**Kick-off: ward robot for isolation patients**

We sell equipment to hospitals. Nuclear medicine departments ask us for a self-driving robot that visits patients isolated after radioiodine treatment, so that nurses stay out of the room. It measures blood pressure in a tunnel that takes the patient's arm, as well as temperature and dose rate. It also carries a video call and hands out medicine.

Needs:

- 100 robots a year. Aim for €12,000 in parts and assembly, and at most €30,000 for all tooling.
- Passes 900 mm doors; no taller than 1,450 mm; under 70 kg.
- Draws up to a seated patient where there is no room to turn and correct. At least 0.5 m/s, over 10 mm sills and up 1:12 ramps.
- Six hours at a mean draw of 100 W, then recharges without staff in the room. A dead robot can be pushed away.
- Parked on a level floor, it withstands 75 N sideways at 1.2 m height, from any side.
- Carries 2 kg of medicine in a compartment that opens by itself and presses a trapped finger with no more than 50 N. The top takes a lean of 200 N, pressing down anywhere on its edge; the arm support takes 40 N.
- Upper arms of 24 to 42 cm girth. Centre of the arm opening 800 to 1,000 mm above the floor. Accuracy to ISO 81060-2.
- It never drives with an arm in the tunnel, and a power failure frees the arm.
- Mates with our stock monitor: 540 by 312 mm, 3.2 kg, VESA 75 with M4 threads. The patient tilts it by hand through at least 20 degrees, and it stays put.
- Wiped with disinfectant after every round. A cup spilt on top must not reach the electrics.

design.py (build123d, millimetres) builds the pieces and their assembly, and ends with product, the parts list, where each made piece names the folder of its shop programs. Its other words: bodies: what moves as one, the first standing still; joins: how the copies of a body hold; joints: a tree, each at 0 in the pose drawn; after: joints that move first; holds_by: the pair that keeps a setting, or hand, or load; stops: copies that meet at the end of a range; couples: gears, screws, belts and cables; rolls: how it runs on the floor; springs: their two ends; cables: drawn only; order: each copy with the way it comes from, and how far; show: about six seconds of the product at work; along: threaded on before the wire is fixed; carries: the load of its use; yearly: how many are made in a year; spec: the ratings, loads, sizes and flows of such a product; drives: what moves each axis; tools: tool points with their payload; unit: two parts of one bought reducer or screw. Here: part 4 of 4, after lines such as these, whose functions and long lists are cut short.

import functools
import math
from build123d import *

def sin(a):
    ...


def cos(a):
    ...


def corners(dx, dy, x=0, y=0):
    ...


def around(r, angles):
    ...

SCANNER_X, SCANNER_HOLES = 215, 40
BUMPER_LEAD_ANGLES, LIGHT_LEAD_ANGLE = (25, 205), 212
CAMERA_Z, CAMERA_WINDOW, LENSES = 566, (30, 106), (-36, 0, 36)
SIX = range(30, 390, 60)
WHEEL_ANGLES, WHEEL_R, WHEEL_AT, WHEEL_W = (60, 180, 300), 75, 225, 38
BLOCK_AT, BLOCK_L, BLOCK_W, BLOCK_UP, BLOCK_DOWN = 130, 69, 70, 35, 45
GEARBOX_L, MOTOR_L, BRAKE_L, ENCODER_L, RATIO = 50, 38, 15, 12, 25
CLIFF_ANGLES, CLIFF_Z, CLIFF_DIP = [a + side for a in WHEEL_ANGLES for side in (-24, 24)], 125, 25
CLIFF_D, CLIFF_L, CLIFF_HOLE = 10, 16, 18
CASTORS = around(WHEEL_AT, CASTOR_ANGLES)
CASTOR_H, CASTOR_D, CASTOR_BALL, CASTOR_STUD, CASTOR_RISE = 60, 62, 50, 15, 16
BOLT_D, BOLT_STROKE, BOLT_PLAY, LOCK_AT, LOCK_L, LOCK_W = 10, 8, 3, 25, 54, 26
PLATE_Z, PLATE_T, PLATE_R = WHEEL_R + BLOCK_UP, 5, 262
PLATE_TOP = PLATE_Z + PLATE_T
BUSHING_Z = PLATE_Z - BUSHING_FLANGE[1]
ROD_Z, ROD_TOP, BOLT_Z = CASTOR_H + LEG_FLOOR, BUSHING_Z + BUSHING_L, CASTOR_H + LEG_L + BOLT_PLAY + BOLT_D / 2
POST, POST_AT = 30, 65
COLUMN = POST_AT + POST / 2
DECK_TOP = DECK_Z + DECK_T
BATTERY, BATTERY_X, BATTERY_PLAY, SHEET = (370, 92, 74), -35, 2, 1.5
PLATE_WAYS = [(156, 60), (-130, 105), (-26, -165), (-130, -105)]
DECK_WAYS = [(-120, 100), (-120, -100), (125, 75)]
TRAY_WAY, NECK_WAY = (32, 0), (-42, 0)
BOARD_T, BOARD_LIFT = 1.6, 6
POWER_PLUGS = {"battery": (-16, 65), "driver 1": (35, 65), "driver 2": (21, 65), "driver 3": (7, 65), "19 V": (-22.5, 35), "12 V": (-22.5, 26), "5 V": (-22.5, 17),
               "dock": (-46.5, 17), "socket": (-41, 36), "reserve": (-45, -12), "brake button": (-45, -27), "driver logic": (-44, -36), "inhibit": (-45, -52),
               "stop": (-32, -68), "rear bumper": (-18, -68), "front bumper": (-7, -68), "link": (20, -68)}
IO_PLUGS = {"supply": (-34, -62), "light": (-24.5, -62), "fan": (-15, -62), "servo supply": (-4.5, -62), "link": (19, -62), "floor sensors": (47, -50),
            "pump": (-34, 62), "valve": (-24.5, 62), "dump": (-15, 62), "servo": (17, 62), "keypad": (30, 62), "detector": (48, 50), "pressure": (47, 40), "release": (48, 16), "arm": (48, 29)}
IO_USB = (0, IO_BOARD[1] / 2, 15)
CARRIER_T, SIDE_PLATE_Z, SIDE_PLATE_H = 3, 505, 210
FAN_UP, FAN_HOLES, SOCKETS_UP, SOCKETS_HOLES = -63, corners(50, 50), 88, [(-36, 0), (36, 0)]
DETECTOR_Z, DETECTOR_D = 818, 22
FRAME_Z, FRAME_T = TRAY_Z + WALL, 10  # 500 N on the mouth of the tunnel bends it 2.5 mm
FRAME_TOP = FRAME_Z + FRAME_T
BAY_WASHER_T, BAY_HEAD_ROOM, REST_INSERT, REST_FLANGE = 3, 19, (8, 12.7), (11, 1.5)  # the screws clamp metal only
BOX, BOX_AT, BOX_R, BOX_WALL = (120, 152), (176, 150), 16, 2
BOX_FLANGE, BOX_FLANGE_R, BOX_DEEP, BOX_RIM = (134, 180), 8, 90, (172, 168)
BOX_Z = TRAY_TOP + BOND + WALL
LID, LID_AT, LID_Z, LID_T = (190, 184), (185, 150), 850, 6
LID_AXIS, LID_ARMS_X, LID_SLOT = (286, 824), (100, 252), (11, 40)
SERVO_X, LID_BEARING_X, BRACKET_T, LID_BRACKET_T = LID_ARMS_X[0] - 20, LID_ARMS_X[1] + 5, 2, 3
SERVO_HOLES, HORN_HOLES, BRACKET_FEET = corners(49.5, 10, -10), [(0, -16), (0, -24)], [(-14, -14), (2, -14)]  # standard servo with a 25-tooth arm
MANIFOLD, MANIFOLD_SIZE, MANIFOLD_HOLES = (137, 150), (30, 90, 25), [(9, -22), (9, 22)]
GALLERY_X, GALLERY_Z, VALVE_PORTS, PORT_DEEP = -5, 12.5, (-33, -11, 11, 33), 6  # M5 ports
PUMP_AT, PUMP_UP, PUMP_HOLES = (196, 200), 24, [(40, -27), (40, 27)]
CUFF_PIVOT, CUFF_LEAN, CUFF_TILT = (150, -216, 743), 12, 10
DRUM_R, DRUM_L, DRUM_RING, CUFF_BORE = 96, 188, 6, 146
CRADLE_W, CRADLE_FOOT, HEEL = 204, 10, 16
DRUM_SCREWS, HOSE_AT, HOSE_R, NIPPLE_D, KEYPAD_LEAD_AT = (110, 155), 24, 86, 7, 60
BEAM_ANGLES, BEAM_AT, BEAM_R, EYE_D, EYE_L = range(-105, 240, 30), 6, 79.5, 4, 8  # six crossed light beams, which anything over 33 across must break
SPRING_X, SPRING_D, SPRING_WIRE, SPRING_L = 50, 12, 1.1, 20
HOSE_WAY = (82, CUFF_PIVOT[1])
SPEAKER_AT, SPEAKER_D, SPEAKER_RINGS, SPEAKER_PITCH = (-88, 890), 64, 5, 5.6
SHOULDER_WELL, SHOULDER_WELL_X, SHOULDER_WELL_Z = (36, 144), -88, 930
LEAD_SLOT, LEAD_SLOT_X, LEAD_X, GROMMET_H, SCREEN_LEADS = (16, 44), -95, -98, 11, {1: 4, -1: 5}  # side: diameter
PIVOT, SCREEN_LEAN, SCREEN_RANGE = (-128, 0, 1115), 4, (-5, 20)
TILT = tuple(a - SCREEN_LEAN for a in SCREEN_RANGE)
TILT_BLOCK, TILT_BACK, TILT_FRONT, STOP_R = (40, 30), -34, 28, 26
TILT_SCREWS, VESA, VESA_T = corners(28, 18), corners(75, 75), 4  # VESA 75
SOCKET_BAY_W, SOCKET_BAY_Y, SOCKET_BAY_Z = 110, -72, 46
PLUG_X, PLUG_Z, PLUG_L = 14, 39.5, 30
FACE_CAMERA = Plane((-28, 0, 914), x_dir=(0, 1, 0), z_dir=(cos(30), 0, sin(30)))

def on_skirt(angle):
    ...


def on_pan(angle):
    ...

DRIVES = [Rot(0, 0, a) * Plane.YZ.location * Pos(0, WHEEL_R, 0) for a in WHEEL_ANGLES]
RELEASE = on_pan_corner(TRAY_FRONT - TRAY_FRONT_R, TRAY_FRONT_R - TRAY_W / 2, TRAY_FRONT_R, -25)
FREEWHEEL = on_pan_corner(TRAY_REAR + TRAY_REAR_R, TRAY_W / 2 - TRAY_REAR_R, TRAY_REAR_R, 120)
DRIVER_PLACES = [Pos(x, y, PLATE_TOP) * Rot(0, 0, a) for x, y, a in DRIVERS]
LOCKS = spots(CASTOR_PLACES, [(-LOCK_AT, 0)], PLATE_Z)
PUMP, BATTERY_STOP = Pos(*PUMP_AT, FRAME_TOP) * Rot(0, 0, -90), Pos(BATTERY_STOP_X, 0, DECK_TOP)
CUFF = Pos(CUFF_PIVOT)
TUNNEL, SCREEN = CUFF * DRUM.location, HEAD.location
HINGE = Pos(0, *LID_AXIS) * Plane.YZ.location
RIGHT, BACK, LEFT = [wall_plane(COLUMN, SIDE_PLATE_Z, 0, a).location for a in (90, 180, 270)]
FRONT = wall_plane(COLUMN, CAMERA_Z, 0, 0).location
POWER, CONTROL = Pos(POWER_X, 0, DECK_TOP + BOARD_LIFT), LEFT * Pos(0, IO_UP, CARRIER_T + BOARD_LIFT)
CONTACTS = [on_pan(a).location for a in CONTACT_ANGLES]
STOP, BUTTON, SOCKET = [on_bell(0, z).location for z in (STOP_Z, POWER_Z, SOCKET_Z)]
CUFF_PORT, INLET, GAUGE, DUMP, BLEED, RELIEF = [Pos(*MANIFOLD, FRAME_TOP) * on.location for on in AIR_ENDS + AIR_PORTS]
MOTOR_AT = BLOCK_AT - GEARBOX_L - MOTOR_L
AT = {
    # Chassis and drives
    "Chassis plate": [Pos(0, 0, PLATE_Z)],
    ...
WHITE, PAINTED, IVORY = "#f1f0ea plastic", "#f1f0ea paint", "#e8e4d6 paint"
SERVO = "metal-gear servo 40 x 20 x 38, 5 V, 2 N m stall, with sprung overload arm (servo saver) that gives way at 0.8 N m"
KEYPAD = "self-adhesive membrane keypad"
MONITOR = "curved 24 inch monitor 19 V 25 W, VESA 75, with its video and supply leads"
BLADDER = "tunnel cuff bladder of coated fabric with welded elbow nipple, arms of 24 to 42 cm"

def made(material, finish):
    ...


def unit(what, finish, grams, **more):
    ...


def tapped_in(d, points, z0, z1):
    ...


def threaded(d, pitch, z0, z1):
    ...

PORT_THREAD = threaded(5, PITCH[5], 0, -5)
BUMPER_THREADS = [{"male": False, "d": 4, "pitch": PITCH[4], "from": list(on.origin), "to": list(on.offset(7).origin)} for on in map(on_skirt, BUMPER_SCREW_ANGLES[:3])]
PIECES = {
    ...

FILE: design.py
    "Motor driver": unit("brushless servo driver 24 V 10 A, CAN, with inrush limiter, logic supply, brake output and brake release input", "black paint", 260),
    "Driver screw": {"bought": "ISO4762 M4x8"},
    "Deck standoff": made("aluminium 6061-T6", "aluminium"),
    "Standoff screw": {"bought": "ISO4762 M6x16"},
    "Sensor deck": made("aluminium 5052-H32", "aluminium"),
    "Deck grommet": unit("rubber grommet 44 x 4", "black rubber", 3, material="rubber"),
    "Laser scanner": unit("2D laser scanner 5 V 2 W, 56 x 56 x 51", "black plastic", 105, threads=tapped_in(3, corners(SCANNER_HOLES, SCANNER_HOLES), 0, 8)),
    "Scanner screw": {"bought": "ISO7380 M3x10"},
    "Converter": unit("adjustable DC-DC converter 24 V 100 W, limited to 6 A, set to 19, 12 or 5 V", "aluminium", 110),
    "Converter screw": {"bought": "ISO4762 M4x8"},
    "Power board": made("FR4", "green"),
    "Board cover": made("aluminium 5052-H32", "aluminium"),
    "Board cover screw": {"bought": "ISO4762 M4x8"},
    "Control board": made("FR4", "green"),
    "Board spacer": unit("nylon spacer 6 x 3.2 x 6", "white plastic", 0.2, material="PA6"),
    "Board screw": {"bought": "ISO4762 M3x12"},
    "Slot nut": unit("T-slot nut M5 with spring ball, slot 8", "zinc steel", 7, threads=tapped_in(5, [(0, 0)], -0.6, -7.2)),
    "Side plate": made("aluminium 5052-H32", "aluminium"),
    "Fan plate": made("aluminium 5052-H32", "aluminium"),
    "Camera bracket": made("aluminium 5052-H32", "aluminium"),
    "Plate screw": {"bought": "ISO7380 M5x10"},
    "Computer": unit("fanless computer 19 V 25 W with Wi-Fi, Bluetooth, CAN and USB", "dark grey paint", 1100),
    "Amplifier": unit("stereo amplifier module 12 V 6 W", "black plastic", 40),
    "Service sockets": unit("panel hub with four USB sockets and a video socket", "black plastic", 70),
    "Module screw": {"bought": "ISO4762 M3x6"},
    "Fan": unit("fan 60 x 60 x 15, 12 V 1 W", "black plastic", 35),
    "Fan screw": {"bought": "ISO4762 M3x20"},
    "Depth camera": unit("stereo depth camera, USB 5 V 2 W", "dark grey paint", 100, threads=tapped_in(3, [(0, -20), (0, 20)], 0, 6)),
    "Camera screw": {"bought": "ISO4762 M3x6"},
    "Belly pan": made("ABS", "black plastic"),
    "Belly screw": {"bought": "ISO7380 M4x12"},
    "Light strip": unit("green LED strip in silicone, self-adhesive, 12 V 8 W", "#14e060 plastic", 70),
    "Ultrasonic sensor": unit("flanged ultrasonic range sensor 5 V", "black plastic", 8),
    "Sensor wedge": made("PA12", "black plastic"),
    "Infrared sensor": unit("flanged infrared time-of-flight floor sensor 5 V, 20 to 400 mm", "black plastic", 4),
    "Sensor hub": unit("12-channel range sensor controller 5 V, self-adhesive", "black plastic", 25),
    "Contact holder": made("PA12", "black plastic"),
    "Charging contact": made("copper", "nickel"),
    "Contact screw": {"bought": "ISO10642 M3x20", "material": "brass", "finish": "nickel"},
    "Contact nut": {"bought": "ISO4032 M3", "material": "brass", "finish": "nickel"},
    "Contact washer": {"bought": "ISO7089 M3"},
    "Ring terminal": unit("ring terminal M3, 1.5 mm2", "nickel", 0.15),
    "Skirt": made("ABS", WHITE),
    "Skirt block": made("ABS", WHITE),
    "Skirt screw": {"bought": "ISO4762 M4x12"},
    "Black ring": made("rubber EPDM", "black rubber"),
    "Bumper": unit("pressure-sensitive safety edge 26 x 14 on a curved rail, normally closed", "black rubber", 300, threads=BUMPER_THREADS),
    "Bumper screw": {"bought": "ISO7380 M4x8"},
    "Front shell": made("ABS", WHITE),
    "Rear shell": made("ABS", WHITE),
    "Lower rib": made("ABS", WHITE),
    "Upper rib": made("ABS", WHITE),
    "Seam lug": made("ABS", WHITE),
    "Seam screw": {"bought": "TAPPING 2.9x9.5"},
    "Slot end": made("ABS", WHITE),
    "Scanner hood": made("PA12", PAINTED),
    "Scanner chin": made("PA12", PAINTED),
    "Front collar": made("ABS", PAINTED),
    "Rear collar": made("ABS", PAINTED),
    "Collar seal": made("foam", "white rubber"),
    "Shell screw": {"bought": "ISO4762 M5x12"},
    "Front insert": made("ABS", WHITE),
    "Camera bezel": made("PA12", PAINTED),
    "Insert magnet": {"bought": "MAGNET 6x3"},
    "Rib magnet": {"bought": "MAGNET 4x6"},
    "Service panel": made("ABS", "#b4b4b0 plastic"),
    "Vent grille": made("PA12", "#b4b4b0 paint"),
    "Socket hatch": made("PA12", "#b4b4b0 paint"),
    "Panel insert": {"bought": "INSERT M3x5"},
    "Panel screw": {"bought": "ISO7380 M3x12"},
    "Stop button": unit("emergency stop switch 22 mm, 40 mm mushroom, two normally closed contacts 24 V 3 A", "#c0202c plastic", 60, threads=threaded(22, 1, 0, -14)),
    "Stop nut": unit("panel nut M22x1", "black plastic", 2, threads=tapped_in(22, [(0, 0)], 0, 5)),
    "Power button": unit("push switch 16 mm with guard ring, 24 V 2 A", "stainless steel", 22, threads=threaded(16, 1, 0, -12)),
    "Charge socket": unit("panel charging socket 30 V 10 A with dust flap", "light grey plastic", 25, threads=threaded(16, 1, 0, -12)),
    "Panel nut": unit("panel nut M16x1", "black plastic", 1, threads=tapped_in(16, [(0, 0)], 0, 4)),
    "Tray frame": made("aluminium 6061-T6", "aluminium"),
    "Tray pan": made("ABS", WHITE),
    "Tray top": made("ABS", WHITE),
    "Tray grommet": unit("rubber grommet 68 x 10", "black rubber", 7, material="rubber"),
    "Neck grommet": unit("rubber grommet 44 x 10", "black rubber", 5, material="rubber"),
    "Pan screw": {"bought": "ISO7380 M4x10"},
    "Tray pillar": made("ABS", WHITE),
    "Pillar insert": {"bought": "INSERT M4x8"},
    "Pillar screw": {"bought": "ISO7380 M4x20"},
    "Arch liner": made("ABS", PAINTED),
    "Detector housing": made("ABS", PAINTED),
    "Radiation detector": unit("gamma dose-rate probe 22 x 70, 5 V", "black plastic", 70),
    "Thermometer holder": made("ABS", "#2aa8b8 paint"),
    "Thermometer": unit("cordless infrared forehead thermometer with its own cells and Bluetooth", "white plastic", 120),
    "Medicine box": made("ABS", WHITE),
    "Box rim": made("ABS", WHITE),
    "Lid gasket": unit("self-adhesive silicone lip seal 5 x 3.3, by the metre", "grey rubber", 5, material="silicone rubber"),
    "Medicine lid": made("ABS", "#141816 plastic"),
    "Lid hinge": made("ABS", "black plastic"),
    "Lid insert": {"bought": "INSERT M3x5"},
    "Lid screw": {"bought": "ISO10642 M3x10"},
    "Servo bracket": made("galvanised steel DX51D", "zinc steel"),
    "Hinge bracket": made("galvanised steel DX51D", "zinc steel"),
    "Bracket screw": {"bought": "ISO4762 M4x16"},
    "Lid servo": unit(SERVO, "black plastic", 58),
    "Lid servo output": unit(SERVO, "aluminium", 8, threads=tapped_in(3, HORN_HOLES, 16, 12)),
    "Servo screw": {"bought": "ISO4762 M3x6"},
    "Horn screw": {"bought": "ISO4762 M3x12"},
    "Air manifold": made("aluminium 6061-T6", "aluminium"),
    "Manifold screw": {"bought": "ISO4762 M4x35"},
    "Air pump": unit("diaphragm air pump 12 V 10 W, 14 l/min, with check valve and foot", "zinc steel", 290),
    "Pump screw": {"bought": "ISO4762 M4x12"},
    "Hose barb": unit("hose barb M5 with sealing ring, for hose of 4 mm bore", "brass", 3, threads=PORT_THREAD),
    "Bleed valve": unit("proportional solenoid valve M5, normally open, 12 V 1 W", "zinc steel", 20, threads=PORT_THREAD),
    "Dump valve": unit("solenoid valve M5, 2.5 mm seat, normally open, 12 V 2 W", "zinc steel", 45, threads=PORT_THREAD),
    "Relief valve": unit("spring relief valve M5, opens at 0.4 bar", "brass", 14, threads=PORT_THREAD),
    "Pressure sensor": unit("piezoresistive pressure sensor M5, 0 to 375 mmHg, 5 V", "black plastic", 6, threads=PORT_THREAD),
    "Release button": unit("latching push switch 10 mm, normally closed, 12 V 2 A", "#c0202c plastic", 6, threads=threaded(10, 1, 0, -9)),
    "Brake button": unit("momentary push switch 10 mm, normally open, 24 V 2 A", "#e8c020 plastic", 5, threads=threaded(10, 1, 0, -9)),
    "Release nut": unit("panel nut M10x1", "black plastic", 1, threads=tapped_in(10, [(0, 0)], 0, 3)),
    "Bay spacer": made("aluminium 6061-T6", "aluminium"),
    "Rest spacer": made("aluminium 6061-T6", "aluminium"),
    "Bay washer": unit("thick washer DIN 7349 M6", "zinc steel", 4.6),
    "Bay screw": {"bought": "ISO7380 M6x45"},
    "Clinch nut": {"bought": "CLINCH M6"},
    "Arm rest": made("ABS", IVORY),
    "Rest insert": unit("flanged brass heat-set insert M6 x 12.7 for an 8 mm hole, knurled to 8.5, flange 11 x 1.5", "brass", 3, material="brass", threads=tapped_in(6, [(0, 0)], 0, -REST_INSERT[1])),
    "Cuff base": made("mild steel S235", "zinc steel"),
    "Cuff cradle": made("ABS", IVORY),
    "Hose grommet": unit("flanged rubber grommet for a 16 mm hole", "black rubber", 1, material="rubber"),
    "Cuff pin": made("stainless steel 304", "stainless steel"),
    "Pin clip": {"bought": "DIN6799 5"},
    "Cuff spring": made("stainless steel 304", "stainless steel"),
    "Cuff drum": made("ABS", "#c9cecd paint"),
    "Cuff ring": made("ABS", "#8d9494 paint"),
    "Mouth ring": made("ABS", "#8d9494 paint"),
    "Drum lug": made("ABS", WHITE),
    "Lug insert": {"bought": "INSERT M3x5"},
    "Mouth screw": {"bought": "ISO7380 M3x12"},
    "Arm sensor": unit("miniature through-beam infrared sensor head 12 V, sold as emitter and PNP receiver, on while lit, beam and view within 10 degrees of the axis", "black plastic", 0.3),
    "Cuff sleeve": made("PVC", "grey plastic"),
    "Cuff bladder": unit(BLADDER, "#b9b8ae fabric", 110, material="fabric"),
    "Hose nipple": unit(BLADDER, "grey plastic", 2),
    "Cuff cover": unit("washable fabric cuff cover with four elasticated tucks and a stiff snap-in funnel at each end", "#b9b8ae fabric", 50, material="fabric"),
    "Cuff keypad": unit(KEYPAD, "#86a9bb plastic", 8),
    "Start key": unit(KEYPAD, "#e0868c plastic", 1),
    "Drum nut": {"bought": "ISO4035 M4"},
    "Drum screw": {"bought": "ISO7380 M4x10"},
    "Left spine": made("structural steel S355", "zinc steel"),
    "Right spine": made("structural steel S355", "zinc steel"),
    "Tie screw": {"bought": "ISO7380 M5x16"},
    "Tie nut": {"bought": "ISO7040 M5"},
    "Spine spacer": made("aluminium 6061-T6", "aluminium"),
    "Spacer screw": {"bought": "ISO4762 M6x60"},
    "Spacer nut": {"bought": "ISO7040 M6"},
    "Spine screw": {"bought": "ISO4762 M5x12"},
    "Tilt block": made("aluminium 6061-T6", "aluminium"),
    "Friction bush": made("acetal (POM)", "white plastic"),
    "Pivot screw": unit("shoulder screw ISO 7379 10x55 M8", "blackened steel", 50, threads=threaded(8, 1.25, -55, -69)),
    "Disc spring": unit("disc spring DIN 2093 20x10.2x1.1, free height 1.55", "blackened steel", 2, material="spring steel"),
    "Pivot washer": {"bought": "ISO7089 M10"},
    "Pivot nut": {"bought": "ISO7040 M8"},
    "Stop screw": {"bought": "ISO4762 M5x10"},
    "Neck front": made("ABS", PAINTED),
    "Neck foot": made("ABS", PAINTED),
    "Neck cover": made("ABS", PAINTED),
    "Neck gasket": made("foam", "white rubber"),
    "Neck kerb": made("ABS", WHITE),
    "Neck screw": {"bought": "TAPPING 4.2x16"},
    "Neck cover screw": {"bought": "TAPPING 3.5x16"},
    "Screw cap": unit("push-in rubber plug for an 8 mm hole", "white rubber", 0.5, material="rubber"),
    "Speaker": unit("loudspeaker 66 mm, 4 ohm 3 W, with adhesive foam gasket", "black plastic", 70),
    "Face camera": unit("barrel camera with microphone 14 x 30, USB 5 V", "black plastic", 12),
    "Lead grommet": unit("slit oval sealing grommet for a 44 x 16 slot, for leads of 4 and 5 mm", "black rubber", 13, material="rubber"),
    "Hinge cover": made("PA12", PAINTED),
    "Vesa plate": made("aluminium 5052-H32", PAINTED),
    "Tilt screw": {"bought": "ISO10642 M4x12"},
    "Screen": unit(MONITOR, "#101214 plastic", 2700, threads=tapped_in(4, VESA, TILT_FRONT + VESA_T, TILT_FRONT + VESA_T + 9)),
    "Screen glass": unit(MONITOR, "#34465e plastic", 500),
    "Video plug": unit(MONITOR, "black plastic", 12),
    "Power plug": unit(MONITOR, "black plastic", 6),
    "Screen screw": {"bought": "ISO7380 M4x10"},
}


def each(name, *numbers):
    return [f"{name}-{k}" for k in numbers or range(1, len(AT[name]) + 1)]


def every(*names):
    return [copy for name in names for copy in each(name)]


def share(k, of, *names):
    """The k-th of several equal sets of copies."""
    return [copy for name in names for copy in each(name)[k * len(AT[name]) // of:(k + 1) * len(AT[name]) // of]]


def joined(how, name, *to):
    return [[copy, to[k * len(to) // len(AT[name])], how] for k, copy in enumerate(each(name))]


def axis_of(place, way=(0, 0, 1)):
    return [round(v, 6) for v in (place * Pos(way)).position - place.position]


# ---- Order of assembly
UP, DOWN, FORE, AFT, SIDE = [0, 0, 1], [0, 0, -1], [1, 0, 0], [-1, 0, 0], [0, 1, 0]


def put(names, way=None, travel=40):
    names = each(names) if isinstance(names, str) else names
    return [{"put": names, "from": way, "travel": travel} if way else {"put": names}]


def drive_in(names, travel=30, way=UP):
    """Copies that each come in along an axis of their own."""
    steps = {}
    for copy in each(names) if isinstance(names, str) else names:
        name, _, k = copy.rpartition("-")
        steps.setdefault(tuple(axis_of(AT[name][int(k) - 1], way)), []).append(copy)
    return [{"put": some, "from": list(axis), "travel": travel} for axis, some in steps.items()]


def group(name, steps, way=None, travel=0, path=None):
    return [{"group": name, "steps": steps}, {"put": ["@" + name], **({"path": path} if path else {"from": way, "travel": travel})}]


def drive_steps(k):
    out, back, side = [axis_of(DRIVES[k], way) for way in (UP, DOWN, FORE)]
    own = functools.partial(share, k, 3)
    first, second = [share(2 * k + j, 6, "Bearing outer", "Bearing inner") for j in (0, 1)]
    spindle = (put(own("Wheel shaft")) + put(first, back, 55) + put(own("Bearing spacer"), back, 45) + put(second, back) + put(own("Circlip"), back)
               + put(own("Coupling key"), side, 10) + put(own("Coupling"), back))
    return group(f"drive {k + 1}", put(own("Bearing block")) + group(f"spindle {k + 1}", spindle, out, 75) + put(own("Bearing cover"), out, 55) + put(own("Cover screw"), out)
                 + put(own("Gearbox", "Gearbox output", "Sun pinion", "Motor stator", "Motor rotor", "Motor brake", "Motor encoder"), back) + put(own("Gearbox screw"), back, 130)
                 + put(own("Wheel key"), side, 10) + put(own("Wheel hub", "Wheel roller"), out, 50) + put(own("Wheel washer"), out) + put(own("Wheel screw"), out)
                 + put(own("Block dowel"), UP), DOWN, 60)


def castor_steps(k):
    own = functools.partial(share, k, 3)
    strut = put(own("Castor case", "Castor ball")) + put(own("Castor leg"), UP) + put(own("Castor rod"), UP) + put(own("Castor spring"), UP, 120)
    return put(own("Castor lock", "Lock bolt"), DOWN) + drive_in(own("Lock screw")) + group(f"castor {k + 1}", strut, DOWN, 120)


def strap_steps(k):
    return group(f"strap {k}", put(each("Battery strap", k)) + drive_in(each("Battery pad", 3 * k - 2, 3 * k - 1, 3 * k), 10), UP, 120)


def contact_steps(k):
    return group(f"contact {k}", put(each("Charging contact", k)) + drive_in(each("Contact screw", k)) + drive_in(each("Contact nut", 4 + k)), axis_of(CONTACTS[k - 1]), 30)


def slot_nut_steps():
    heights = [round(p.position.Z) for p in AT["Slot nut"]]
    return [step for z in sorted(set(heights)) for step in put([c for c, h in zip(each("Slot nut"), heights) if h == z], UP, FRAME_Z - z + 20)]


BORE, FACING = axis_of(TUNNEL), axis_of(SCREEN)
BASE_STEPS = (
    put("Chassis plate") + put("Plate grommet", UP) + put("Column post", UP) + drive_in(share(0, 2, "Post screw")) + put("Deck standoff", UP) + drive_in(share(0, 2, "Standoff screw"))
    + drive_steps(0) + drive_steps(1) + drive_steps(2) + drive_in("Block screw")
    + put("Castor bushing", DOWN, 80) + drive_in("Bushing screw") + castor_steps(0) + castor_steps(1) + castor_steps(2) + put("Leg washer", UP) + drive_in("Leg screw")
    + put("Motor driver", UP) + drive_in("Driver screw")
    + put("Battery spacer", UP) + put("Battery tray", UP, 600) + drive_in(["Battery pad-7"]) + strap_steps(1) + strap_steps(2) + drive_in("Strap screw")
    + group("deck", put("Sensor deck") + put("Deck grommet", UP) + put("Laser scanner", UP) + drive_in("Scanner screw") + put("Converter", UP) + drive_in("Converter screw")
            + put(share(0, 2, "Board spacer"), UP) + put("Power board", UP) + drive_in(share(0, 2, "Board screw")), UP, 490)
    + drive_in(share(1, 2, "Standoff screw")) + slot_nut_steps()
    + group("computer", put(["Side plate-1"]) + drive_in("Computer") + drive_in(each("Module screw", 1, 2, 3, 4), 45), axis_of(RIGHT), 40)
    + group("fan", put("Fan plate") + drive_in(every("Fan", "Service sockets")) + drive_in(each("Fan screw") + each("Module screw", 5, 6), 50), AFT, 40)
    + group("control", put(["Side plate-2"]) + drive_in(share(1, 2, "Board spacer")) + drive_in(every("Control board", "Amplifier"))
            + drive_in(share(1, 2, "Board screw") + each("Module screw", 7, 8)), axis_of(LEFT), 40)
    + group("camera", put("Camera bracket") + drive_in("Depth camera") + drive_in("Camera screw", 40), FORE, 40) + drive_in("Plate screw")
    + group("belly", put("Belly pan") + put("Light strip", DOWN, 45) + drive_in(every("Ultrasonic sensor", "Sensor hub", "Contact holder"), 45)
            + contact_steps(1) + contact_steps(2) + drive_in("Contact washer") + drive_in(each("Contact nut", 1, 3)) + drive_in("Ring terminal") + drive_in(each("Contact nut", 2, 4)), DOWN, 80)
    + drive_in("Belly screw")
    + group("skirt", put("Skirt") + drive_in("Skirt block", 20, AFT) + put("Black ring", UP, 55) + drive_in("Sensor wedge", 20, DOWN) + drive_in("Infrared sensor", 25, DOWN)
            + drive_in("Bumper", 150, FORE) + drive_in("Bumper screw"), UP, 660)
    + drive_in("Skirt screw") + put("Battery", AFT, 450) + put("Battery stop", UP) + drive_in("Battery stop screw"))
TUNNEL_STEPS = (
    put("Cuff cradle") + group("drum", put("Cuff drum") + put("Drum lug", BORE) + drive_in("Lug insert"), axis_of(TUNNEL, SIDE), 120) + drive_in("Drum screw") + drive_in("Drum nut")
    + put("Cuff ring", axis_of(TUNNEL, DOWN)) + put(every("Cuff keypad", "Start key"), axis_of(TUNNEL, SIDE))
    + group("liner", put("Cuff sleeve") + put(every("Cuff bladder", "Hose nipple"), axis_of(TUNNEL, DOWN), 170), BORE, 210)
    + group("mouth", put("Mouth ring") + drive_in("Arm sensor", 15), BORE, 40) + drive_in("Mouth screw")
    + [{"put": each("Cuff cover"), "in_place": "threaded"}] + put("Cuff spring", DOWN)
    + group("cuff base", put("Cuff base") + drive_in("Clinch nut"), DOWN, 40) + drive_in("Cuff pin", 175) + put("Pin clip", AFT))
TRAY_STEPS = (
    group("tray floor", put("Tray frame") + put(every("Bay spacer", "Rest spacer"), UP) + put(every("Tray grommet", "Neck grommet"), UP)
          + group("pan", put("Tray pan") + drive_in(every("Release button", "Brake button")) + drive_in("Release nut"), DOWN, 40) + drive_in("Pan screw"), UP, 40)
    + drive_in(share(1, 2, "Post screw"))
    + group("lid drive", put("Servo bracket") + put(every("Lid servo", "Lid servo output"), FORE) + drive_in("Servo screw")
            + group("lid hinge", put("Lid hinge") + drive_in("Lid insert"), FORE, 20) + drive_in("Horn screw") + put("Hinge bracket", FORE), UP, 150) + drive_in("Bracket screw")
    + group("air set", put("Air manifold") + drive_in(every("Hose barb", "Bleed valve", "Dump valve", "Relief valve", "Pressure sensor")), UP, 150) + drive_in("Manifold screw", 60)
    + put("Air pump", UP) + drive_in("Pump screw", 60)
    # Hose and keypad lead are laid on the open frame, and their ends drawn up through the grommet as the top comes down.
    + group("tray top", put("Tray top") + put("Tray pillar", DOWN, 140) + drive_in("Pillar insert") + put("Arch liner", AFT, 3) + put("Detector housing", FORE, 50)
            + drive_in("Radiation detector", 80) + put("Hose grommet", DOWN) + put(every("Box rim", "Neck kerb"), UP) + put("Neck gasket", UP), UP, 160) + drive_in(each("Pillar screw", 2, 3, 4))
    + put("Medicine box", UP, 150) + group("lid", put("Medicine lid") + put("Lid gasket", DOWN), UP, 40) + drive_in("Lid screw")
    + put("Thermometer holder", UP, 70) + put("Thermometer", UP, 80) + group("tunnel", TUNNEL_STEPS, UP, 140) + drive_in(share(0, 2, "Bay washer")) + drive_in(share(0, 2, "Bay screw"), 55)
    + group("arm rest", put("Arm rest") + drive_in("Rest insert"), path=[[0, 0, 40], [0, -230, 0]]) + drive_in(share(1, 2, "Bay washer")) + drive_in(share(1, 2, "Bay screw"), 55))
NECK_STEPS = (
    # The pivot is stacked on its screw from the left cheek, and the right cheek closes it.
    group("spine", put("Left spine") + drive_in("Spacer screw", 70) + drive_in("Pivot screw", 80) + put("Spine spacer", SIDE, 70)
          + group("tilt block", put("Tilt block") + drive_in("Friction bush", 20, DOWN), SIDE, 80) + drive_in("Stop screw") + put("Right spine", SIDE, 70)
          + drive_in("Spacer nut") + drive_in("Tie screw") + drive_in("Tie nut", 15) + put(["Disc spring-1"], SIDE) + put(["Disc spring-2"], SIDE)
          + drive_in("Pivot washer") + drive_in("Pivot nut"), UP, 160) + drive_in("Spine screw", 160)
    + group("neck", put("Neck foot") + put("Lead grommet", UP) + put("Neck front", UP) + drive_in("Speaker", 20) + drive_in("Face camera", 40), path=[[0, 0, 15], [180, 0, 0]])
    + drive_in("Neck screw") + group("screen mount", put("Vesa plate") + drive_in("Hinge cover", 20, DOWN), FACING, 50) + drive_in("Tilt screw")
    + put(every("Screen", "Screen glass", "Video plug", "Power plug"), FACING) + drive_in("Screen screw", 90)
    + put("Neck cover", AFT, 60) + drive_in("Neck cover screw", 50) + drive_in("Screw cap"))
SHELL_STEPS = (
    put("Board cover", AFT, 130) + drive_in("Board cover screw")
    + group("rear shell", put("Rear shell") + put(["Lower rib-2", "Upper rib-2"], FORE, 190) + drive_in("Seam lug", 20, (0, 1, 0)) + drive_in("Charge socket") + drive_in(["Panel nut-2"])
          + drive_in(each("Panel insert", 1, 2, 3), 15, DOWN), AFT, 300)
    + group("front shell", put("Front shell") + put(["Lower rib-1", "Upper rib-1"], AFT, 190) + drive_in("Rib magnet", 15) + put("Slot end", AFT)
            + put(every("Scanner hood", "Scanner chin"), FORE, 90), FORE, 300)
    + put("Front collar", FORE, 300) + group("rear collar", put("Rear collar") + drive_in(each("Panel insert", 4, 5)) + put("Collar seal", FORE), AFT, 200) + drive_in("Shell screw", 110)
    + group("front insert", put("Front insert") + drive_in("Insert magnet", 15, DOWN) + put("Camera bezel", FORE), FORE, 190) + drive_in("Seam screw")
    + drive_in(each("Pillar screw", 1, 5))
    + group("service panel", put("Service panel") + put("Vent grille", FORE) + drive_in(every("Stop button", "Power button"), 45) + drive_in(["Stop nut-1", "Panel nut-1"], 40), axis_of(BUTTON), 90)
    + put("Socket hatch", AFT) + drive_in("Panel screw"))


# ---- Cables
def at(place, *point):
    return tuple((place * Pos(*point)).position)


def lead(d, *way, finish="black rubber", ends_on="frame", carried=1):
    """A cable along straight runs with rounded corners; ends_on: the body that carries its last points."""
    way = [Vector(p) for p in way]
    runs = [b - a for a, b in zip(way, way[1:])]
    through = [(way[0], runs[0])]
    for k, (corner, a, b) in enumerate(zip(way[1:], runs, runs[1:])):
        back = min(4 * d, a.length * (0.9 if k == 0 else 0.48), b.length * (0.9 if k == len(runs) - 2 else 0.48))
        through += [(corner - a.normalized() * back, a), (corner + b.normalized() * back, b)]
    through.append((way[-1], runs[-1]))
    return {"d": d, "finish": finish, "through": [[ends_on if k >= len(through) - carried else "frame", [round(v, 1) for v in p], [round(v, 3) for v in run.normalized()]]
                                                  for k, (p, run) in enumerate(through)]}


def power_plug(name, z):
    x, y, top = at(POWER, *POWER_PLUGS[name], BOARD_T)
    return (x, y, top), (x, y, z)


def control_plug(name, out, z):
    x, y, high = at(CONTROL, *IO_PLUGS[name], BOARD_T)
    return (x, y, high), (x, y - out, high), (x, y - out, z)


def riser(hole, dx, dy, z0, z1):
    return (hole[0] + dx, hole[1] + dy, z0), (hole[0] + dx, hole[1] + dy, z1)


def to_tray(name, k, z):
    """From the control board over its plate and up the column, through the tray frame."""
    return *control_plug(name, 14 + 4 * (k // 6) * (k - 5), 618 + 4 * k), *riser((22, -16), 10 * (k % 3), 10 * (k // 3), 618 + 4 * k, z)


def motor_leads(k):
    driver, drive = DRIVER_PLACES[k], DRIVES[k]
    end = (30, -30, 30)[k]
    return [lead(d, at(driver, end, 2 * s, 30), at(driver, end, 2 * s, 60 + s), at(drive, -105, PLATE_TOP - WHEEL_R + 60 + s, BLOCK_AT + s), at(drive, -105, s, BLOCK_AT + s),
                 at(drive, -r - 26, s, z + 4), at(drive, -r, 0, z))
            for d, s, r, z in ((6, 7, 30, MOTOR_AT + MOTOR_L / 2), (3, 0, 24, MOTOR_AT - BRAKE_L / 2), (4, -7, 18, MOTOR_AT - BRAKE_L - ENCODER_L / 2))]


def lock_lead(k):
    driver, drive, end = DRIVER_PLACES[k], DRIVES[k], (30, -30, 30)[k]
    return lead(2.5, at(driver, end, -22, 30), at(driver, end, -22, 44), *[at(drive, -97, z - WHEEL_R, BLOCK_AT + 5) for z in (PLATE_TOP + 44, BOLT_Z)],
                at(LOCKS[k], 6 - LOCK_L, LOCK_W / 2, BOLT_Z - PLATE_Z))


def floor_sensor_lead(spoke, angle, sensor):
    """From the hub over the pan's rim, and up between chassis plate and skirt."""
    out, up = Rot(0, 0, spoke), Rot(0, 0, 2 * angle - spoke)
    return lead(2.5, at(out, 25, 0, 35), at(out, 195, 0, 38), at(Rot(0, 0, angle), 240, 0, 72), at(up, PLATE_R + 5, 0, 78), at(up, PLATE_R + 5, 0, CLIFF_Z + 12),
                at(sensor, 0, 0, -CLIFF_L - 22), at(sensor, 0, 0, -CLIFF_L - 2))


def screen_lead(side, *start):
    """The grommet grips it; a bow behind the screen gives the slack for the tilt."""
    y, bow, top, plug = side * PLUG_X, side * (PLUG_X + 33), SHOULDER_WELL_Z + GROMMET_H, SOCKET_BAY_Y - PLUG_L
    way = [(x, y, z) for x, z in ((-45, 680), (-45, 860), (LEAD_X, 890), (LEAD_X, top + 15))]
    return lead(SCREEN_LEADS[side], *start, *way, (LEAD_X - 3, bow, top + 23), at(SCREEN, bow, plug - 24, PLUG_Z - 8), at(SCREEN, y, plug - 15, PLUG_Z), at(SCREEN, y, plug, PLUG_Z),
                ends_on="screen", carried=5)


def to_eye(angle, back):
    """Between drum and sleeve, forward to a head of the light barrier."""
    return [at(TUNNEL * Rot(0, 0, angle), HOSE_R, 0, DRUM_L - z) for z in (back, BEAM_AT + EYE_D / 2)]


RED, BLUE, YELLOW = "red rubber", "blue rubber", "yellow rubber"
# Rails, all from the 24 V 40 Ah pack (40 A), which the power button wakes and whose gauge hangs on the CAN bus:
#   24 V drives, through two 30 A relays in series and a 15 A fuse each: three drivers (5 A rated, limited to 10 A peak), each with a motor, a brake and an encoder lead.
#     Each relay's coil runs through its own contact of the stop button, and both are read for a weld before each start; without power the spring brakes close.
#     Each driver's brake output also draws the bolt of the castor beside it (0.13 A), so the castors are locked whenever the brakes are closed.
#     K1 also drops while the light barrier in the tunnel's mouth is broken or dead and for some 3 s after, while the dump valve is shut, or a charger is plugged in;
#     K2 when a bumper is pressed. After a stop only a command starts the drives again.
#     The control board reads each bumper, and can bridge the one that is pressed for 1.5 s, timed on the power board, to back away.
#   24 V auxiliaries, fuse 7.5 A: the drivers' logic (2 A), 19 V (computer, screen), 12 V (control board, fuse 3 A; amplifier, 1 A in its lead), 5 V (lid servo, fuse 3 A).
#   24 V reserve, fuse 2 A, live with the pack switched off or run down: while the brake button is held it lifts the three brakes, and the robot can be pushed.
#   Charging, fuse 10 A: the rear socket directly, so that a flat pack can be charged; the dock contacts only once their voltage is read and K3 is closed.
#   The control board switches pump, bleed valve and dump valve (fuse 2 A), feeds light strip, fan and light barrier (1.5 A), commands the lid servo and turns it back
#     when its current rises, and reads pressure sensor, keypad, release button, detector and the floor sensors.
#     The stop button cuts air set and lid servo; the release button and a timer of 120 s cut the air set alone, without software, and leave the drives free.
#   Control board, scanner and cameras hang on the computer's USB, the drivers on its CAN bus, the thermometer on Bluetooth.
#   Each 24 V plug has a coded housing that fits no other.
# Air (the last two entries are hoses): pump, manifold, bladder. Some 2.3 litres fill it round an arm in about 15 s; both valves open without current.
CABLES = [
    lead(9, *power_plug("battery", 300), *riser(DECK_WAYS[0], -6, 11, 300, 190), (-160, 80, 186), (-160, BATTERY[1] / 2, 186), finish=RED),
    lead(6, *power_plug("driver 1", 296), (-90, 108, 296), (90, 108, 296), *riser(DECK_WAYS[2], 8, 6, 290, 205), (196, 60, 205), (196, -40, 205), (196, -40, PLATE_TOP + 30), finish=RED),
    lead(6, *power_plug("driver 2", 278), *riser(DECK_WAYS[0], 5, 2, 278, 205), (-30, 115, 205), (-30, 115, PLATE_TOP + 30), finish=RED),
    lead(6, *power_plug("driver 3", 284), *riser(DECK_WAYS[1], -8, -8, 284, 200), (-90, -135, 185), (-90, -135, PLATE_TOP + 30), finish=RED),
    *motor_leads(0), *motor_leads(1), *motor_leads(2), lock_lead(0), lock_lead(1), lock_lead(2),
    # CAN, logic supply and brake release pass from driver to driver.
    lead(3, (-40, 101, 430), (-40, 101, 330), *riser(DECK_WAYS[0], 12, 8, 310, 195), (-32, 132, 190), (-32, 132, PLATE_TOP + 30), finish=BLUE),
    lead(4, *power_plug("driver logic", 276), *riser(DECK_WAYS[1], 3, -13, 276, 175), (-90, -95, 175), (-90, -95, PLATE_TOP + 30), finish=YELLOW),
    lead(5, (-20, 110, 135), (128, 100, 135), (128, 0, 135), (152, 0, 135), finish=BLUE),
    lead(5, (152, -20, 135), (128, -20, 135), (128, -100, 135), (-20, -110, 135), finish=BLUE),
    lead(3, (-30, -95, PLATE_TOP + 30), (-30, -95, 205), (-30, -BATTERY[1] / 2, 205), finish=BLUE),
    lead(3, *power_plug("reserve", 280), *riser(DECK_WAYS[1], -12, 4, 280, 212), (-168, -75, 212), (-168, -BATTERY[1] / 2, 212), finish=RED),
    lead(3, *power_plug("brake button", 277), (-20, 0, 322), *riser((22, 18), 0, 0, 345, 720), (10, 120, 714), FREEWHEEL.offset(-50).origin, FREEWHEEL.offset(-20).origin, finish=YELLOW),
    lead(4, *power_plug("19 V", 304), (-130, 45, 308), (-95, 120, 308), (-40, 120, 304), (-40, 120, DECK_TOP + 22), finish=RED),

    lead(4, *power_plug("12 V", 300), (-95, -120, 304), (-40, -120, 304), (-40, -120, DECK_TOP + 22), finish=RED),
    lead(4, *power_plug("5 V", 290), (125, -20, 290), (125, -20, DECK_TOP + 22), finish=RED),
    lead(4, (0, 112, DECK_TOP + 22), (0, 112, 330), (0, 101, 380), (0, 101, 430)),
    screen_lead(1, (0, 130, DECK_TOP + 22), (0, 130, 300), (-30, 95, 320), (-45, 14, 340)),
    screen_lead(-1, (-30, 101, 580), (-30, 101, 630), (-45, -14, 640)),
    lead(4, *control_plug("supply", 24, 340), (0, -112, 300), (0, -112, DECK_TOP + 22), finish=RED),
    lead(3, (0, -130, DECK_TOP + 22), (0, -130, 330), (0, -92, 390), (0, -92, 426), finish=RED),
    lead(4, *control_plug("servo supply", 18, 380), (25, -30, 326), (125, 20, 300), (125, 20, DECK_TOP + 22), finish=RED),
    *[lead(4, at(contact, 6 * k - 3, 0, -6.5), at(contact, 60 * k - 30, 0, -12), (185, 112 * k - 56, 48), *riser(PLATE_WAYS[0], 8, -6 + 5 * k, 52, 160),
           *riser(DECK_WAYS[2], -6, -10 + 6 * k, 212, 274), (95, 28 + 6 * k, 274), *power_plug("dock", 274)[::-1], finish=colour)
      for k, (contact, colour) in enumerate(zip(CONTACTS, (RED, "black rubber")))],
    *[lead(d, at(SOCKET, 0, up, -20), (-236, 0, 172 + up), (-232, -66, 172 + up), *riser(DECK_WAYS[1], 2 - up, 11, 185 + up, 272), *power_plug(name, 272)[::-1], finish=colour)
      for name, d, up, colour in (("socket", 5, 0, RED), ("inhibit", 3, 5, YELLOW))],
    lead(3, on_skirt(BUMPER_LEAD_ANGLES[0]).origin, on_skirt(BUMPER_LEAD_ANGLES[0]).offset(-40).origin, *riser(PLATE_WAYS[0], -9, 3, 88, 160),
         *riser(DECK_WAYS[2], 8, -8, 212, 282), (95, 40, 282), (-95, -30, 282), *power_plug("front bumper", 282)[::-1], finish=YELLOW),
    lead(3, on_skirt(BUMPER_LEAD_ANGLES[1]).origin, on_skirt(BUMPER_LEAD_ANGLES[1]).offset(-40).origin, *riser(PLATE_WAYS[3], -3, 8, 88, 268), *power_plug("rear bumper", 268)[::-1], finish=YELLOW),
    lead(4, at(STOP, 0, -11, -30), (-122, -20, 735), (-118, -40, 660), (-108, -45, 600), (-112, -45, 352), (-112, -98, 345), (-150, -104, 262), *power_plug("stop", 286)[::-1], finish=YELLOW),
    lead(3, at(BUTTON, 0, -8, -17), (-118, 40, 660), (-108, 45, 600), (-112, 45, 352), *riser(DECK_WAYS[0], -8, -10, 342, 212), (-168, 75, 212), (-168, BATTERY[1] / 2, 212)),
    lead(6, *control_plug("link", 22, 380), (10, -30, 330), (-95, -30, 316), *power_plug("link", 310)[::-1]),
    lead(3, *control_plug("fan", 18, 385), (-2, -20, 370), (-92, -20, 370), (-92, -20, SIDE_PLATE_Z + FAN_UP - 30)),
    lead(3, *control_plug("light", 30, 345), *riser(PLATE_WAYS[3], 9, -4, 315, 74), (*around(271, [LIGHT_LEAD_ANGLE])[0], 74), (*around(266, [LIGHT_LEAD_ANGLE])[0], 63)),
    lead(4, *control_plug("floor sensors", 26, 352), *riser(PLATE_WAYS[3], 9, 4, 322, 60), (-30, -52, 37), (-12.5, -21.7, 37), finish=BLUE),
    *[floor_sensor_lead(*place) for place in zip(SIX, CLIFF_ANGLES, AT["Infrared sensor"])],
    *[lead(2.5, at(Rot(0, 0, a), 24, 0, 39), at(Rot(0, 0, a), 100, 0, 42), at(Rot(0, 0, a), 195, 0, 49), on_pan(a).offset(-22).origin) for a in SIX],
    lead(4, (SCANNER_X - 28, 0, 246), (165, 0, 246), (160, 45, 275), (110, 105, 320), (40, 101, 350), (40, 101, 430), finish=BLUE),
    lead(4, at(FRONT, 0, 0, 32), (45, 0, CAMERA_Z), (42, 40, 622), (42, 101, 622), (42, 101, 580), finish=BLUE),
    lead(5, at(BACK, 0, SOCKETS_UP, CARRIER_T), (-20, 0, 593), (-15, 45, 626), (-15, 101, 626), (-15, 101, 580), finish=BLUE),
    lead(4, at(CONTROL, *IO_USB), (*at(CONTROL, *IO_USB)[:2], 660), (5, 101, 660), (5, 101, 580), finish=BLUE),
    lead(3, (20, 101, 430), (20, 101, 385), (18, -92, 385), (18, -92, 426)),
    lead(3, (-42, 101, 580), (-42, 101, 650), *riser((-30, 0), 0, 0, 650, 855), at(FACE_CAMERA.location, 0, 0, -60), at(FACE_CAMERA.location, 0, 0, -29), finish=BLUE),
    *[lead(2.5, (-16 + 3 * s, -92, 426), (-16 + 3 * s, -92, 392), *riser(NECK_WAY, 8, 7 * s, 392, 760), (0, 6 * s, 790), (-2, 42 * s, 820), (-20, 45 * s, 865),
           (SPEAKER_AT[0], 45 * s, SPEAKER_AT[1]), (SPEAKER_AT[0], 67 * s, SPEAKER_AT[1])) for s in (-1, 1)],
    lead(3, (24, -94, 455), (POST_AT, -94, 455), (POST_AT, -COLUMN - CARRIER_T, 455), finish="green rubber"),
    lead(3, *to_tray("pump", 0, 740), at(PUMP, 150, 0, PUMP_UP), at(PUMP, 94, 0, PUMP_UP)),
    lead(3, *to_tray("valve", 1, 747), *riser(at(BLEED, 0, 0, 25), 0, 0, 747, FRAME_TOP + GALLERY_Z + 7.5)),
    lead(3, *to_tray("release", 2, 720), (110, -100, 723), (240, -140, 718), (240, -262, 712), RELEASE.offset(-20).origin),
    lead(4, *to_tray("servo", 3, 770), (40, 150, 770), (36, LID_AXIS[0] - 10, 775), at(HINGE, -10, 0, 34), at(HINGE, -10, 0, SERVO_X - 28)),
    lead(2, *to_tray("keypad", 4, 720), (45, -110, 718), (55, -180, 712), *riser(HOSE_WAY, 0, 5, 712, 752), at(TUNNEL, 6, -HOSE_R, -30),
         *[at(TUNNEL, x, y, KEYPAD_LEAD_AT) for x, y in [(6, -HOSE_R)] + around(87, range(-70, 90, 20)) + [(0, 86), (0, DRUM_R)]], ends_on="cuff", carried=22),
    lead(2.5, *to_tray("arm", 8, 728), (40, -100, 720), (52, -225, 712), *riser(HOSE_WAY, 0, -5, 712, 752), at(TUNNEL, -6, -HOSE_R, -30), at(TUNNEL, -6, -HOSE_R, 45),
         to_eye(BEAM_ANGLES[-1] + 20, 106)[0], *to_eye(BEAM_ANGLES[-1], 70), ends_on="cuff", carried=8, finish=YELLOW),
    *[lead(1.5, *to_eye(a, 40)[::-1], *[to_eye(between, 40)[0] for between in range(a + 15, b, 15)], *to_eye(b, 40), ends_on="cuff", carried=16, finish=YELLOW)
      for a, b in zip(BEAM_ANGLES, BEAM_ANGLES[1:])],
    lead(3, *to_tray("detector", 5, 780), (240, 0, 780), (240, 0, DETECTOR_Z - DETECTOR_D / 2)),
    lead(3, *to_tray("pressure", 6, 725), at(GAUGE, 0, 0, 50), at(GAUGE, 0, 0, 24)),
    lead(3, *to_tray("dump", 7, 742), *riser(at(DUMP, 0, 0, 33), 0, 0, 742, FRAME_TOP + GALLERY_Z + 10)),
    lead(6, at(PUMP, -10, 0, GALLERY_Z), at(PUMP, -40, 0, GALLERY_Z), at(INLET, 0, 0, 45), at(INLET, 0, 0, 14), finish="clear"),
    lead(6, at(CUFF_PORT, 0, 0, 14), (MANIFOLD[0] + GALLERY_X, HOSE_WAY[1], FRAME_TOP + 3.5), *riser(HOSE_WAY, 0, 0, FRAME_TOP + 3.5, 752), at(TUNNEL, 0, -HOSE_R, -26),
         at(TUNNEL, 0, -HOSE_R, -10), finish="clear", ends_on="cuff"),
]

WHEELS = range(3)
COURSE = -30  # the omni wheels let it draw up to the patient slantwise, without turning
UNLOCK, PARK = [{"move": {f"bolt {k + 1}": stroke for k in WHEELS}, "seconds": 0.1} for stroke in (BOLT_STROKE, 0)]
product = {
    "name": "Isolation-ward service robot with blood pressure tunnel",
    "yearly": 100,
    "pieces": {name: piece if "bought" in piece else {"folder": name.lower().replace(" ", "_"), **piece} for name, piece in PIECES.items()},
    "bodies": {
        "frame": ["Chassis plate-1"],
        **{f"wheel {k + 1}": share(k, 3, "Wheel shaft", "Bearing inner", "Bearing spacer", "Circlip", "Coupling key", "Wheel key", "Coupling", "Gearbox output", "Wheel hub", "Wheel roller",
                                   "Wheel washer", "Wheel screw") for k in WHEELS},
        **{f"rotor {k + 1}": share(k, 3, "Motor rotor", "Sun pinion") for k in WHEELS},
        **{f"castor {k + 1}": share(k, 3, "Castor rod", "Castor leg", "Castor case", "Castor ball", "Leg washer", "Leg screw") for k in WHEELS},
        **{f"bolt {k + 1}": share(k, 3, "Lock bolt") for k in WHEELS},
        "screen": every("Tilt block", "Friction bush", "Stop screw", "Hinge cover", "Vesa plate", "Tilt screw", "Screen", "Screen glass", "Screen screw",
                        "Video plug", "Power plug"),
        "cuff": every("Cuff cradle", "Cuff pin", "Cuff drum", "Cuff ring", "Cuff sleeve", "Cuff bladder", "Hose nipple", "Cuff keypad", "Start key", "Drum screw", "Drum nut",
                      "Pin clip", "Mouth ring", "Drum lug", "Lug insert", "Mouth screw", "Cuff cover", "Arm sensor"),
        "lid": every("Medicine lid", "Lid gasket", "Lid hinge", "Lid insert", "Lid screw", "Horn screw", "Lid servo output"),
    },
    "joins": [
        *joined("press", "Bearing inner", *each("Wheel shaft")), *joined("press", "Block dowel", *each("Bearing block")),
        *joined("glue", "Light strip", "Belly pan-1"), *joined("glue", "Sensor hub", "Belly pan-1"),
        *joined("glue", "Ultrasonic sensor", "Belly pan-1"), *joined("glue", "Sensor wedge", "Skirt-1"), *joined("glue", "Infrared sensor", *each("Sensor wedge")),
        *joined("glue", "Contact holder", "Belly pan-1"), *joined("glue", "Battery pad", *each("Battery strap", 1, 1, 1, 2, 2, 2), "Battery tray-1"),
        *joined("glue", "Vent grille", "Service panel-1"), *joined("glue", "Collar seal", "Rear collar-1"),
        *joined("glue", "Skirt block", "Skirt-1"), *joined("glue", "Black ring", "Skirt-1"),
        *joined("glue", "Lower rib", "Front shell-1", "Rear shell-1"), *joined("glue", "Upper rib", "Front shell-1", "Rear shell-1"), *joined("glue", "Seam lug", "Rear shell-1"),
        *[j for name in ("Slot end", "Scanner hood", "Scanner chin") for j in joined("glue", name, "Front shell-1")], *joined("glue", "Camera bezel", "Front insert-1"),
        *joined("press", "Panel insert", "Lower rib-2", "Lower rib-2", "Upper rib-2", "Rear collar-1", "Rear collar-1"),
        *[j for name in ("Tray pillar", "Arch liner", "Detector housing", "Thermometer holder", "Box rim", "Neck kerb", "Neck gasket", "Collar seal") for j in joined("glue", name, "Tray top-1")],
        *joined("press", "Pillar insert", *each("Tray pillar")), *joined("press", "Rest insert", "Arm rest-1"), *joined("glue", "Radiation detector", "Detector housing-1"),
        *joined("rests", "Thermometer", "Thermometer holder-1"), *joined("glue", "Lid gasket", "Medicine lid-1"), *joined("rests", "Medicine box", "Box rim-1"),
        *joined("glue", "Insert magnet", "Front insert-1"), *joined("glue", "Rib magnet", "Lower rib-1", "Lower rib-1", "Upper rib-1"), *joined("magnet", "Insert magnet", *each("Rib magnet")),
        *joined("snap", "Plate grommet", "Chassis plate-1"), *joined("snap", "Deck grommet", "Sensor deck-1"),
        *joined("snap", "Tray grommet", "Tray frame-1"), *joined("snap", "Neck grommet", "Tray frame-1"),
        *joined("press", "Clinch nut", "Cuff base-1"), *joined("glue", "Cuff ring", "Cuff drum-1"), *joined("glue", "Cuff keypad", "Cuff drum-1"),
        *joined("press", "Bay spacer", "Tray frame-1"), *joined("press", "Rest spacer", "Tray frame-1"),
        *joined("glue", "Drum lug", "Cuff drum-1"), *joined("press", "Lug insert", *each("Drum lug")), *joined("glue", "Arm sensor", "Mouth ring-1"),
        *joined("press", "Screw cap", "Neck cover-1"), *joined("glue", "Lead grommet", "Neck foot-1"),
        *joined("press", "Friction bush", "Tilt block-1"), *joined("glue", "Speaker", "Neck foot-1"), *joined("glue", "Face camera", "Neck foot-1"),
        *joined("glue", "Neck foot", "Neck front-1"), *joined("glue", "Hinge cover", "Vesa plate-1"), *joined("glue", "Hose grommet", "Tray top-1"),
    ],
    "joints": [
        *[{"name": f"{kind} {k + 1}", "type": "hinge", "on": "frame", "moves": f"{kind} {k + 1}", "at": at(DRIVES[k], 0, 0, r), "axis": axis_of(DRIVES[k])}
          for kind, r in (("wheel", WHEEL_AT), ("rotor", MOTOR_AT + MOTOR_L / 2)) for k in WHEELS],
        *[{"name": f"bolt {k + 1}", "type": "slide", "on": "frame", "moves": f"bolt {k + 1}", "at": at(LOCKS[k], 0, 0, BOLT_Z - PLATE_Z), "axis": axis_of(LOCKS[k], AFT),
           "range": [0, BOLT_STROKE]} for k in WHEELS],
        *[{"name": f"castor {k + 1}", "type": "slide", "on": "frame", "moves": f"castor {k + 1}", "at": [*CASTORS[k], PLATE_Z], "axis": UP, "range": [0, CASTOR_RISE],
           "after": {f"bolt {k + 1}": BOLT_STROKE}} for k in WHEELS],
        {"name": "screen tilt", "type": "hinge", "on": "frame", "moves": "screen", "at": PIVOT, "axis": [0, -1, 0], "range": TILT, "holds_by": ["Friction bush-2", "Right spine-1"]},
        {"name": "cuff tilt", "type": "hinge", "on": "frame", "moves": "cuff", "at": CUFF_PIVOT, "axis": [0, -1, 0], "range": [0, CUFF_TILT], "holds_by": "hand"},
        {"name": "medicine lid", "type": "hinge", "on": "frame", "moves": "lid", "at": [LID_AT[0], *LID_AXIS], "axis": AFT, "range": [0, 90]},
    ],
    "stops": [*[{"joint": "screen tilt", "at": a, "between": ["Stop screw-1", "Left spine-1"]} for a in TILT],
              *[{"joint": "cuff tilt", "at": a, "between": ["Cuff cradle-1", "Cuff base-1"]} for a in (0, CUFF_TILT)],
              *[{"joint": f"castor {k + 1}", "at": z, "between": share(k, 3, name, "Castor bushing")} for k in WHEELS for z, name in ((0, "Leg washer"), (CASTOR_RISE, "Castor leg"))]],
    "couples": [{"follows": f"rotor {k + 1}", "drive": f"wheel {k + 1}", "ratio": RATIO, "between": share(k, 3, "Sun pinion", "Gearbox output"), "unit": True} for k in WHEELS],
    # The controller keeps to 0.6 m/s and 1 m/s2. The brakes alone stop it at 1.9 m/s2, in 125 mm; a wheel would go light at 2.1 m/s2.
    "drives": [*[{"joint": f"wheel {k + 1}", "by": share(k, 3, "Motor stator", "Motor rotor"), "rated": 7, "peak": 14, "speed": 720, "brake": True} for k in WHEELS],
               *[{"joint": f"bolt {k + 1}", "by": share(k, 3, "Castor lock", "Lock bolt"), "rated": 2, "peak": 2, "speed": 100} for k in WHEELS],
               {"joint": "medicine lid", "by": every("Lid servo", "Lid servo output"), "rated": 0.7, "peak": 0.8, "speed": 90}],  # the peak is the overload arm's
    # The base drives any way and turns on the spot
    "rolls": {"along": [cos(COURSE), sin(COURSE), 0], "wheels": [[f"wheel {k + 1}", *share(k, 3, "Wheel roller")] for k in WHEELS]},
    # The patient's arm tips the tunnel, and it sinks back onto its foot.
    "springs": [{"copy": "Cuff spring-1", "from": ["frame", at(CUFF, SPRING_X, 0, -CRADLE_FOOT)], "to": ["cuff", at(CUFF, SPRING_X, 0, SPRING_L - CRADLE_FOOT)]},
                *[{"copy": f"Castor spring-{k + 1}", "from": [f"castor {k + 1}", [*CASTORS[k], ROD_Z]], "to": ["frame", [*CASTORS[k], BUSHING_Z]]} for k in WHEELS]],
    "tools": [{"on": "Medicine box-1", "at": [*BOX_AT, BOX_Z - BOX_DEEP + BOX_WALL], "payload_kg": 2}],
    "carries": [{"on": ["Tray top-1"], "newtons": 200}, {"on": ["Medicine box-1"], "newtons": 20}, {"on": ["Arm rest-1"], "newtons": 40}],
    "cables": CABLES,
    "order": BASE_STEPS + TRAY_STEPS + NECK_STEPS + SHELL_STEPS,
    "show": [UNLOCK, {"move": {"roll": 500}, "seconds": 1.8}, PARK, {"move": {"screen tilt": 14, "cuff tilt": 9}, "seconds": 1}, {"light": True, "seconds": 0.5},
             {"move": {"medicine lid": 90, "cuff tilt": 0}, "seconds": 1.2}, {"move": {"medicine lid": 0, "screen tilt": 0}, "seconds": 1.2}, UNLOCK, {"move": {"roll": 0}, "seconds": 1.8}, PARK],
    "spec": {"grams": 60000, "volts": 24, "watts": 100, "run_hours": 6, "mates": [["Vesa plate-1", "VESA 75"]],
             "flows": [{"of": "air", "bar": 0.4, "in": at(INLET, 0, 0, 12), "out": at(CUFF_PORT, 0, 0, 12), "bore": 2.5}]},
}
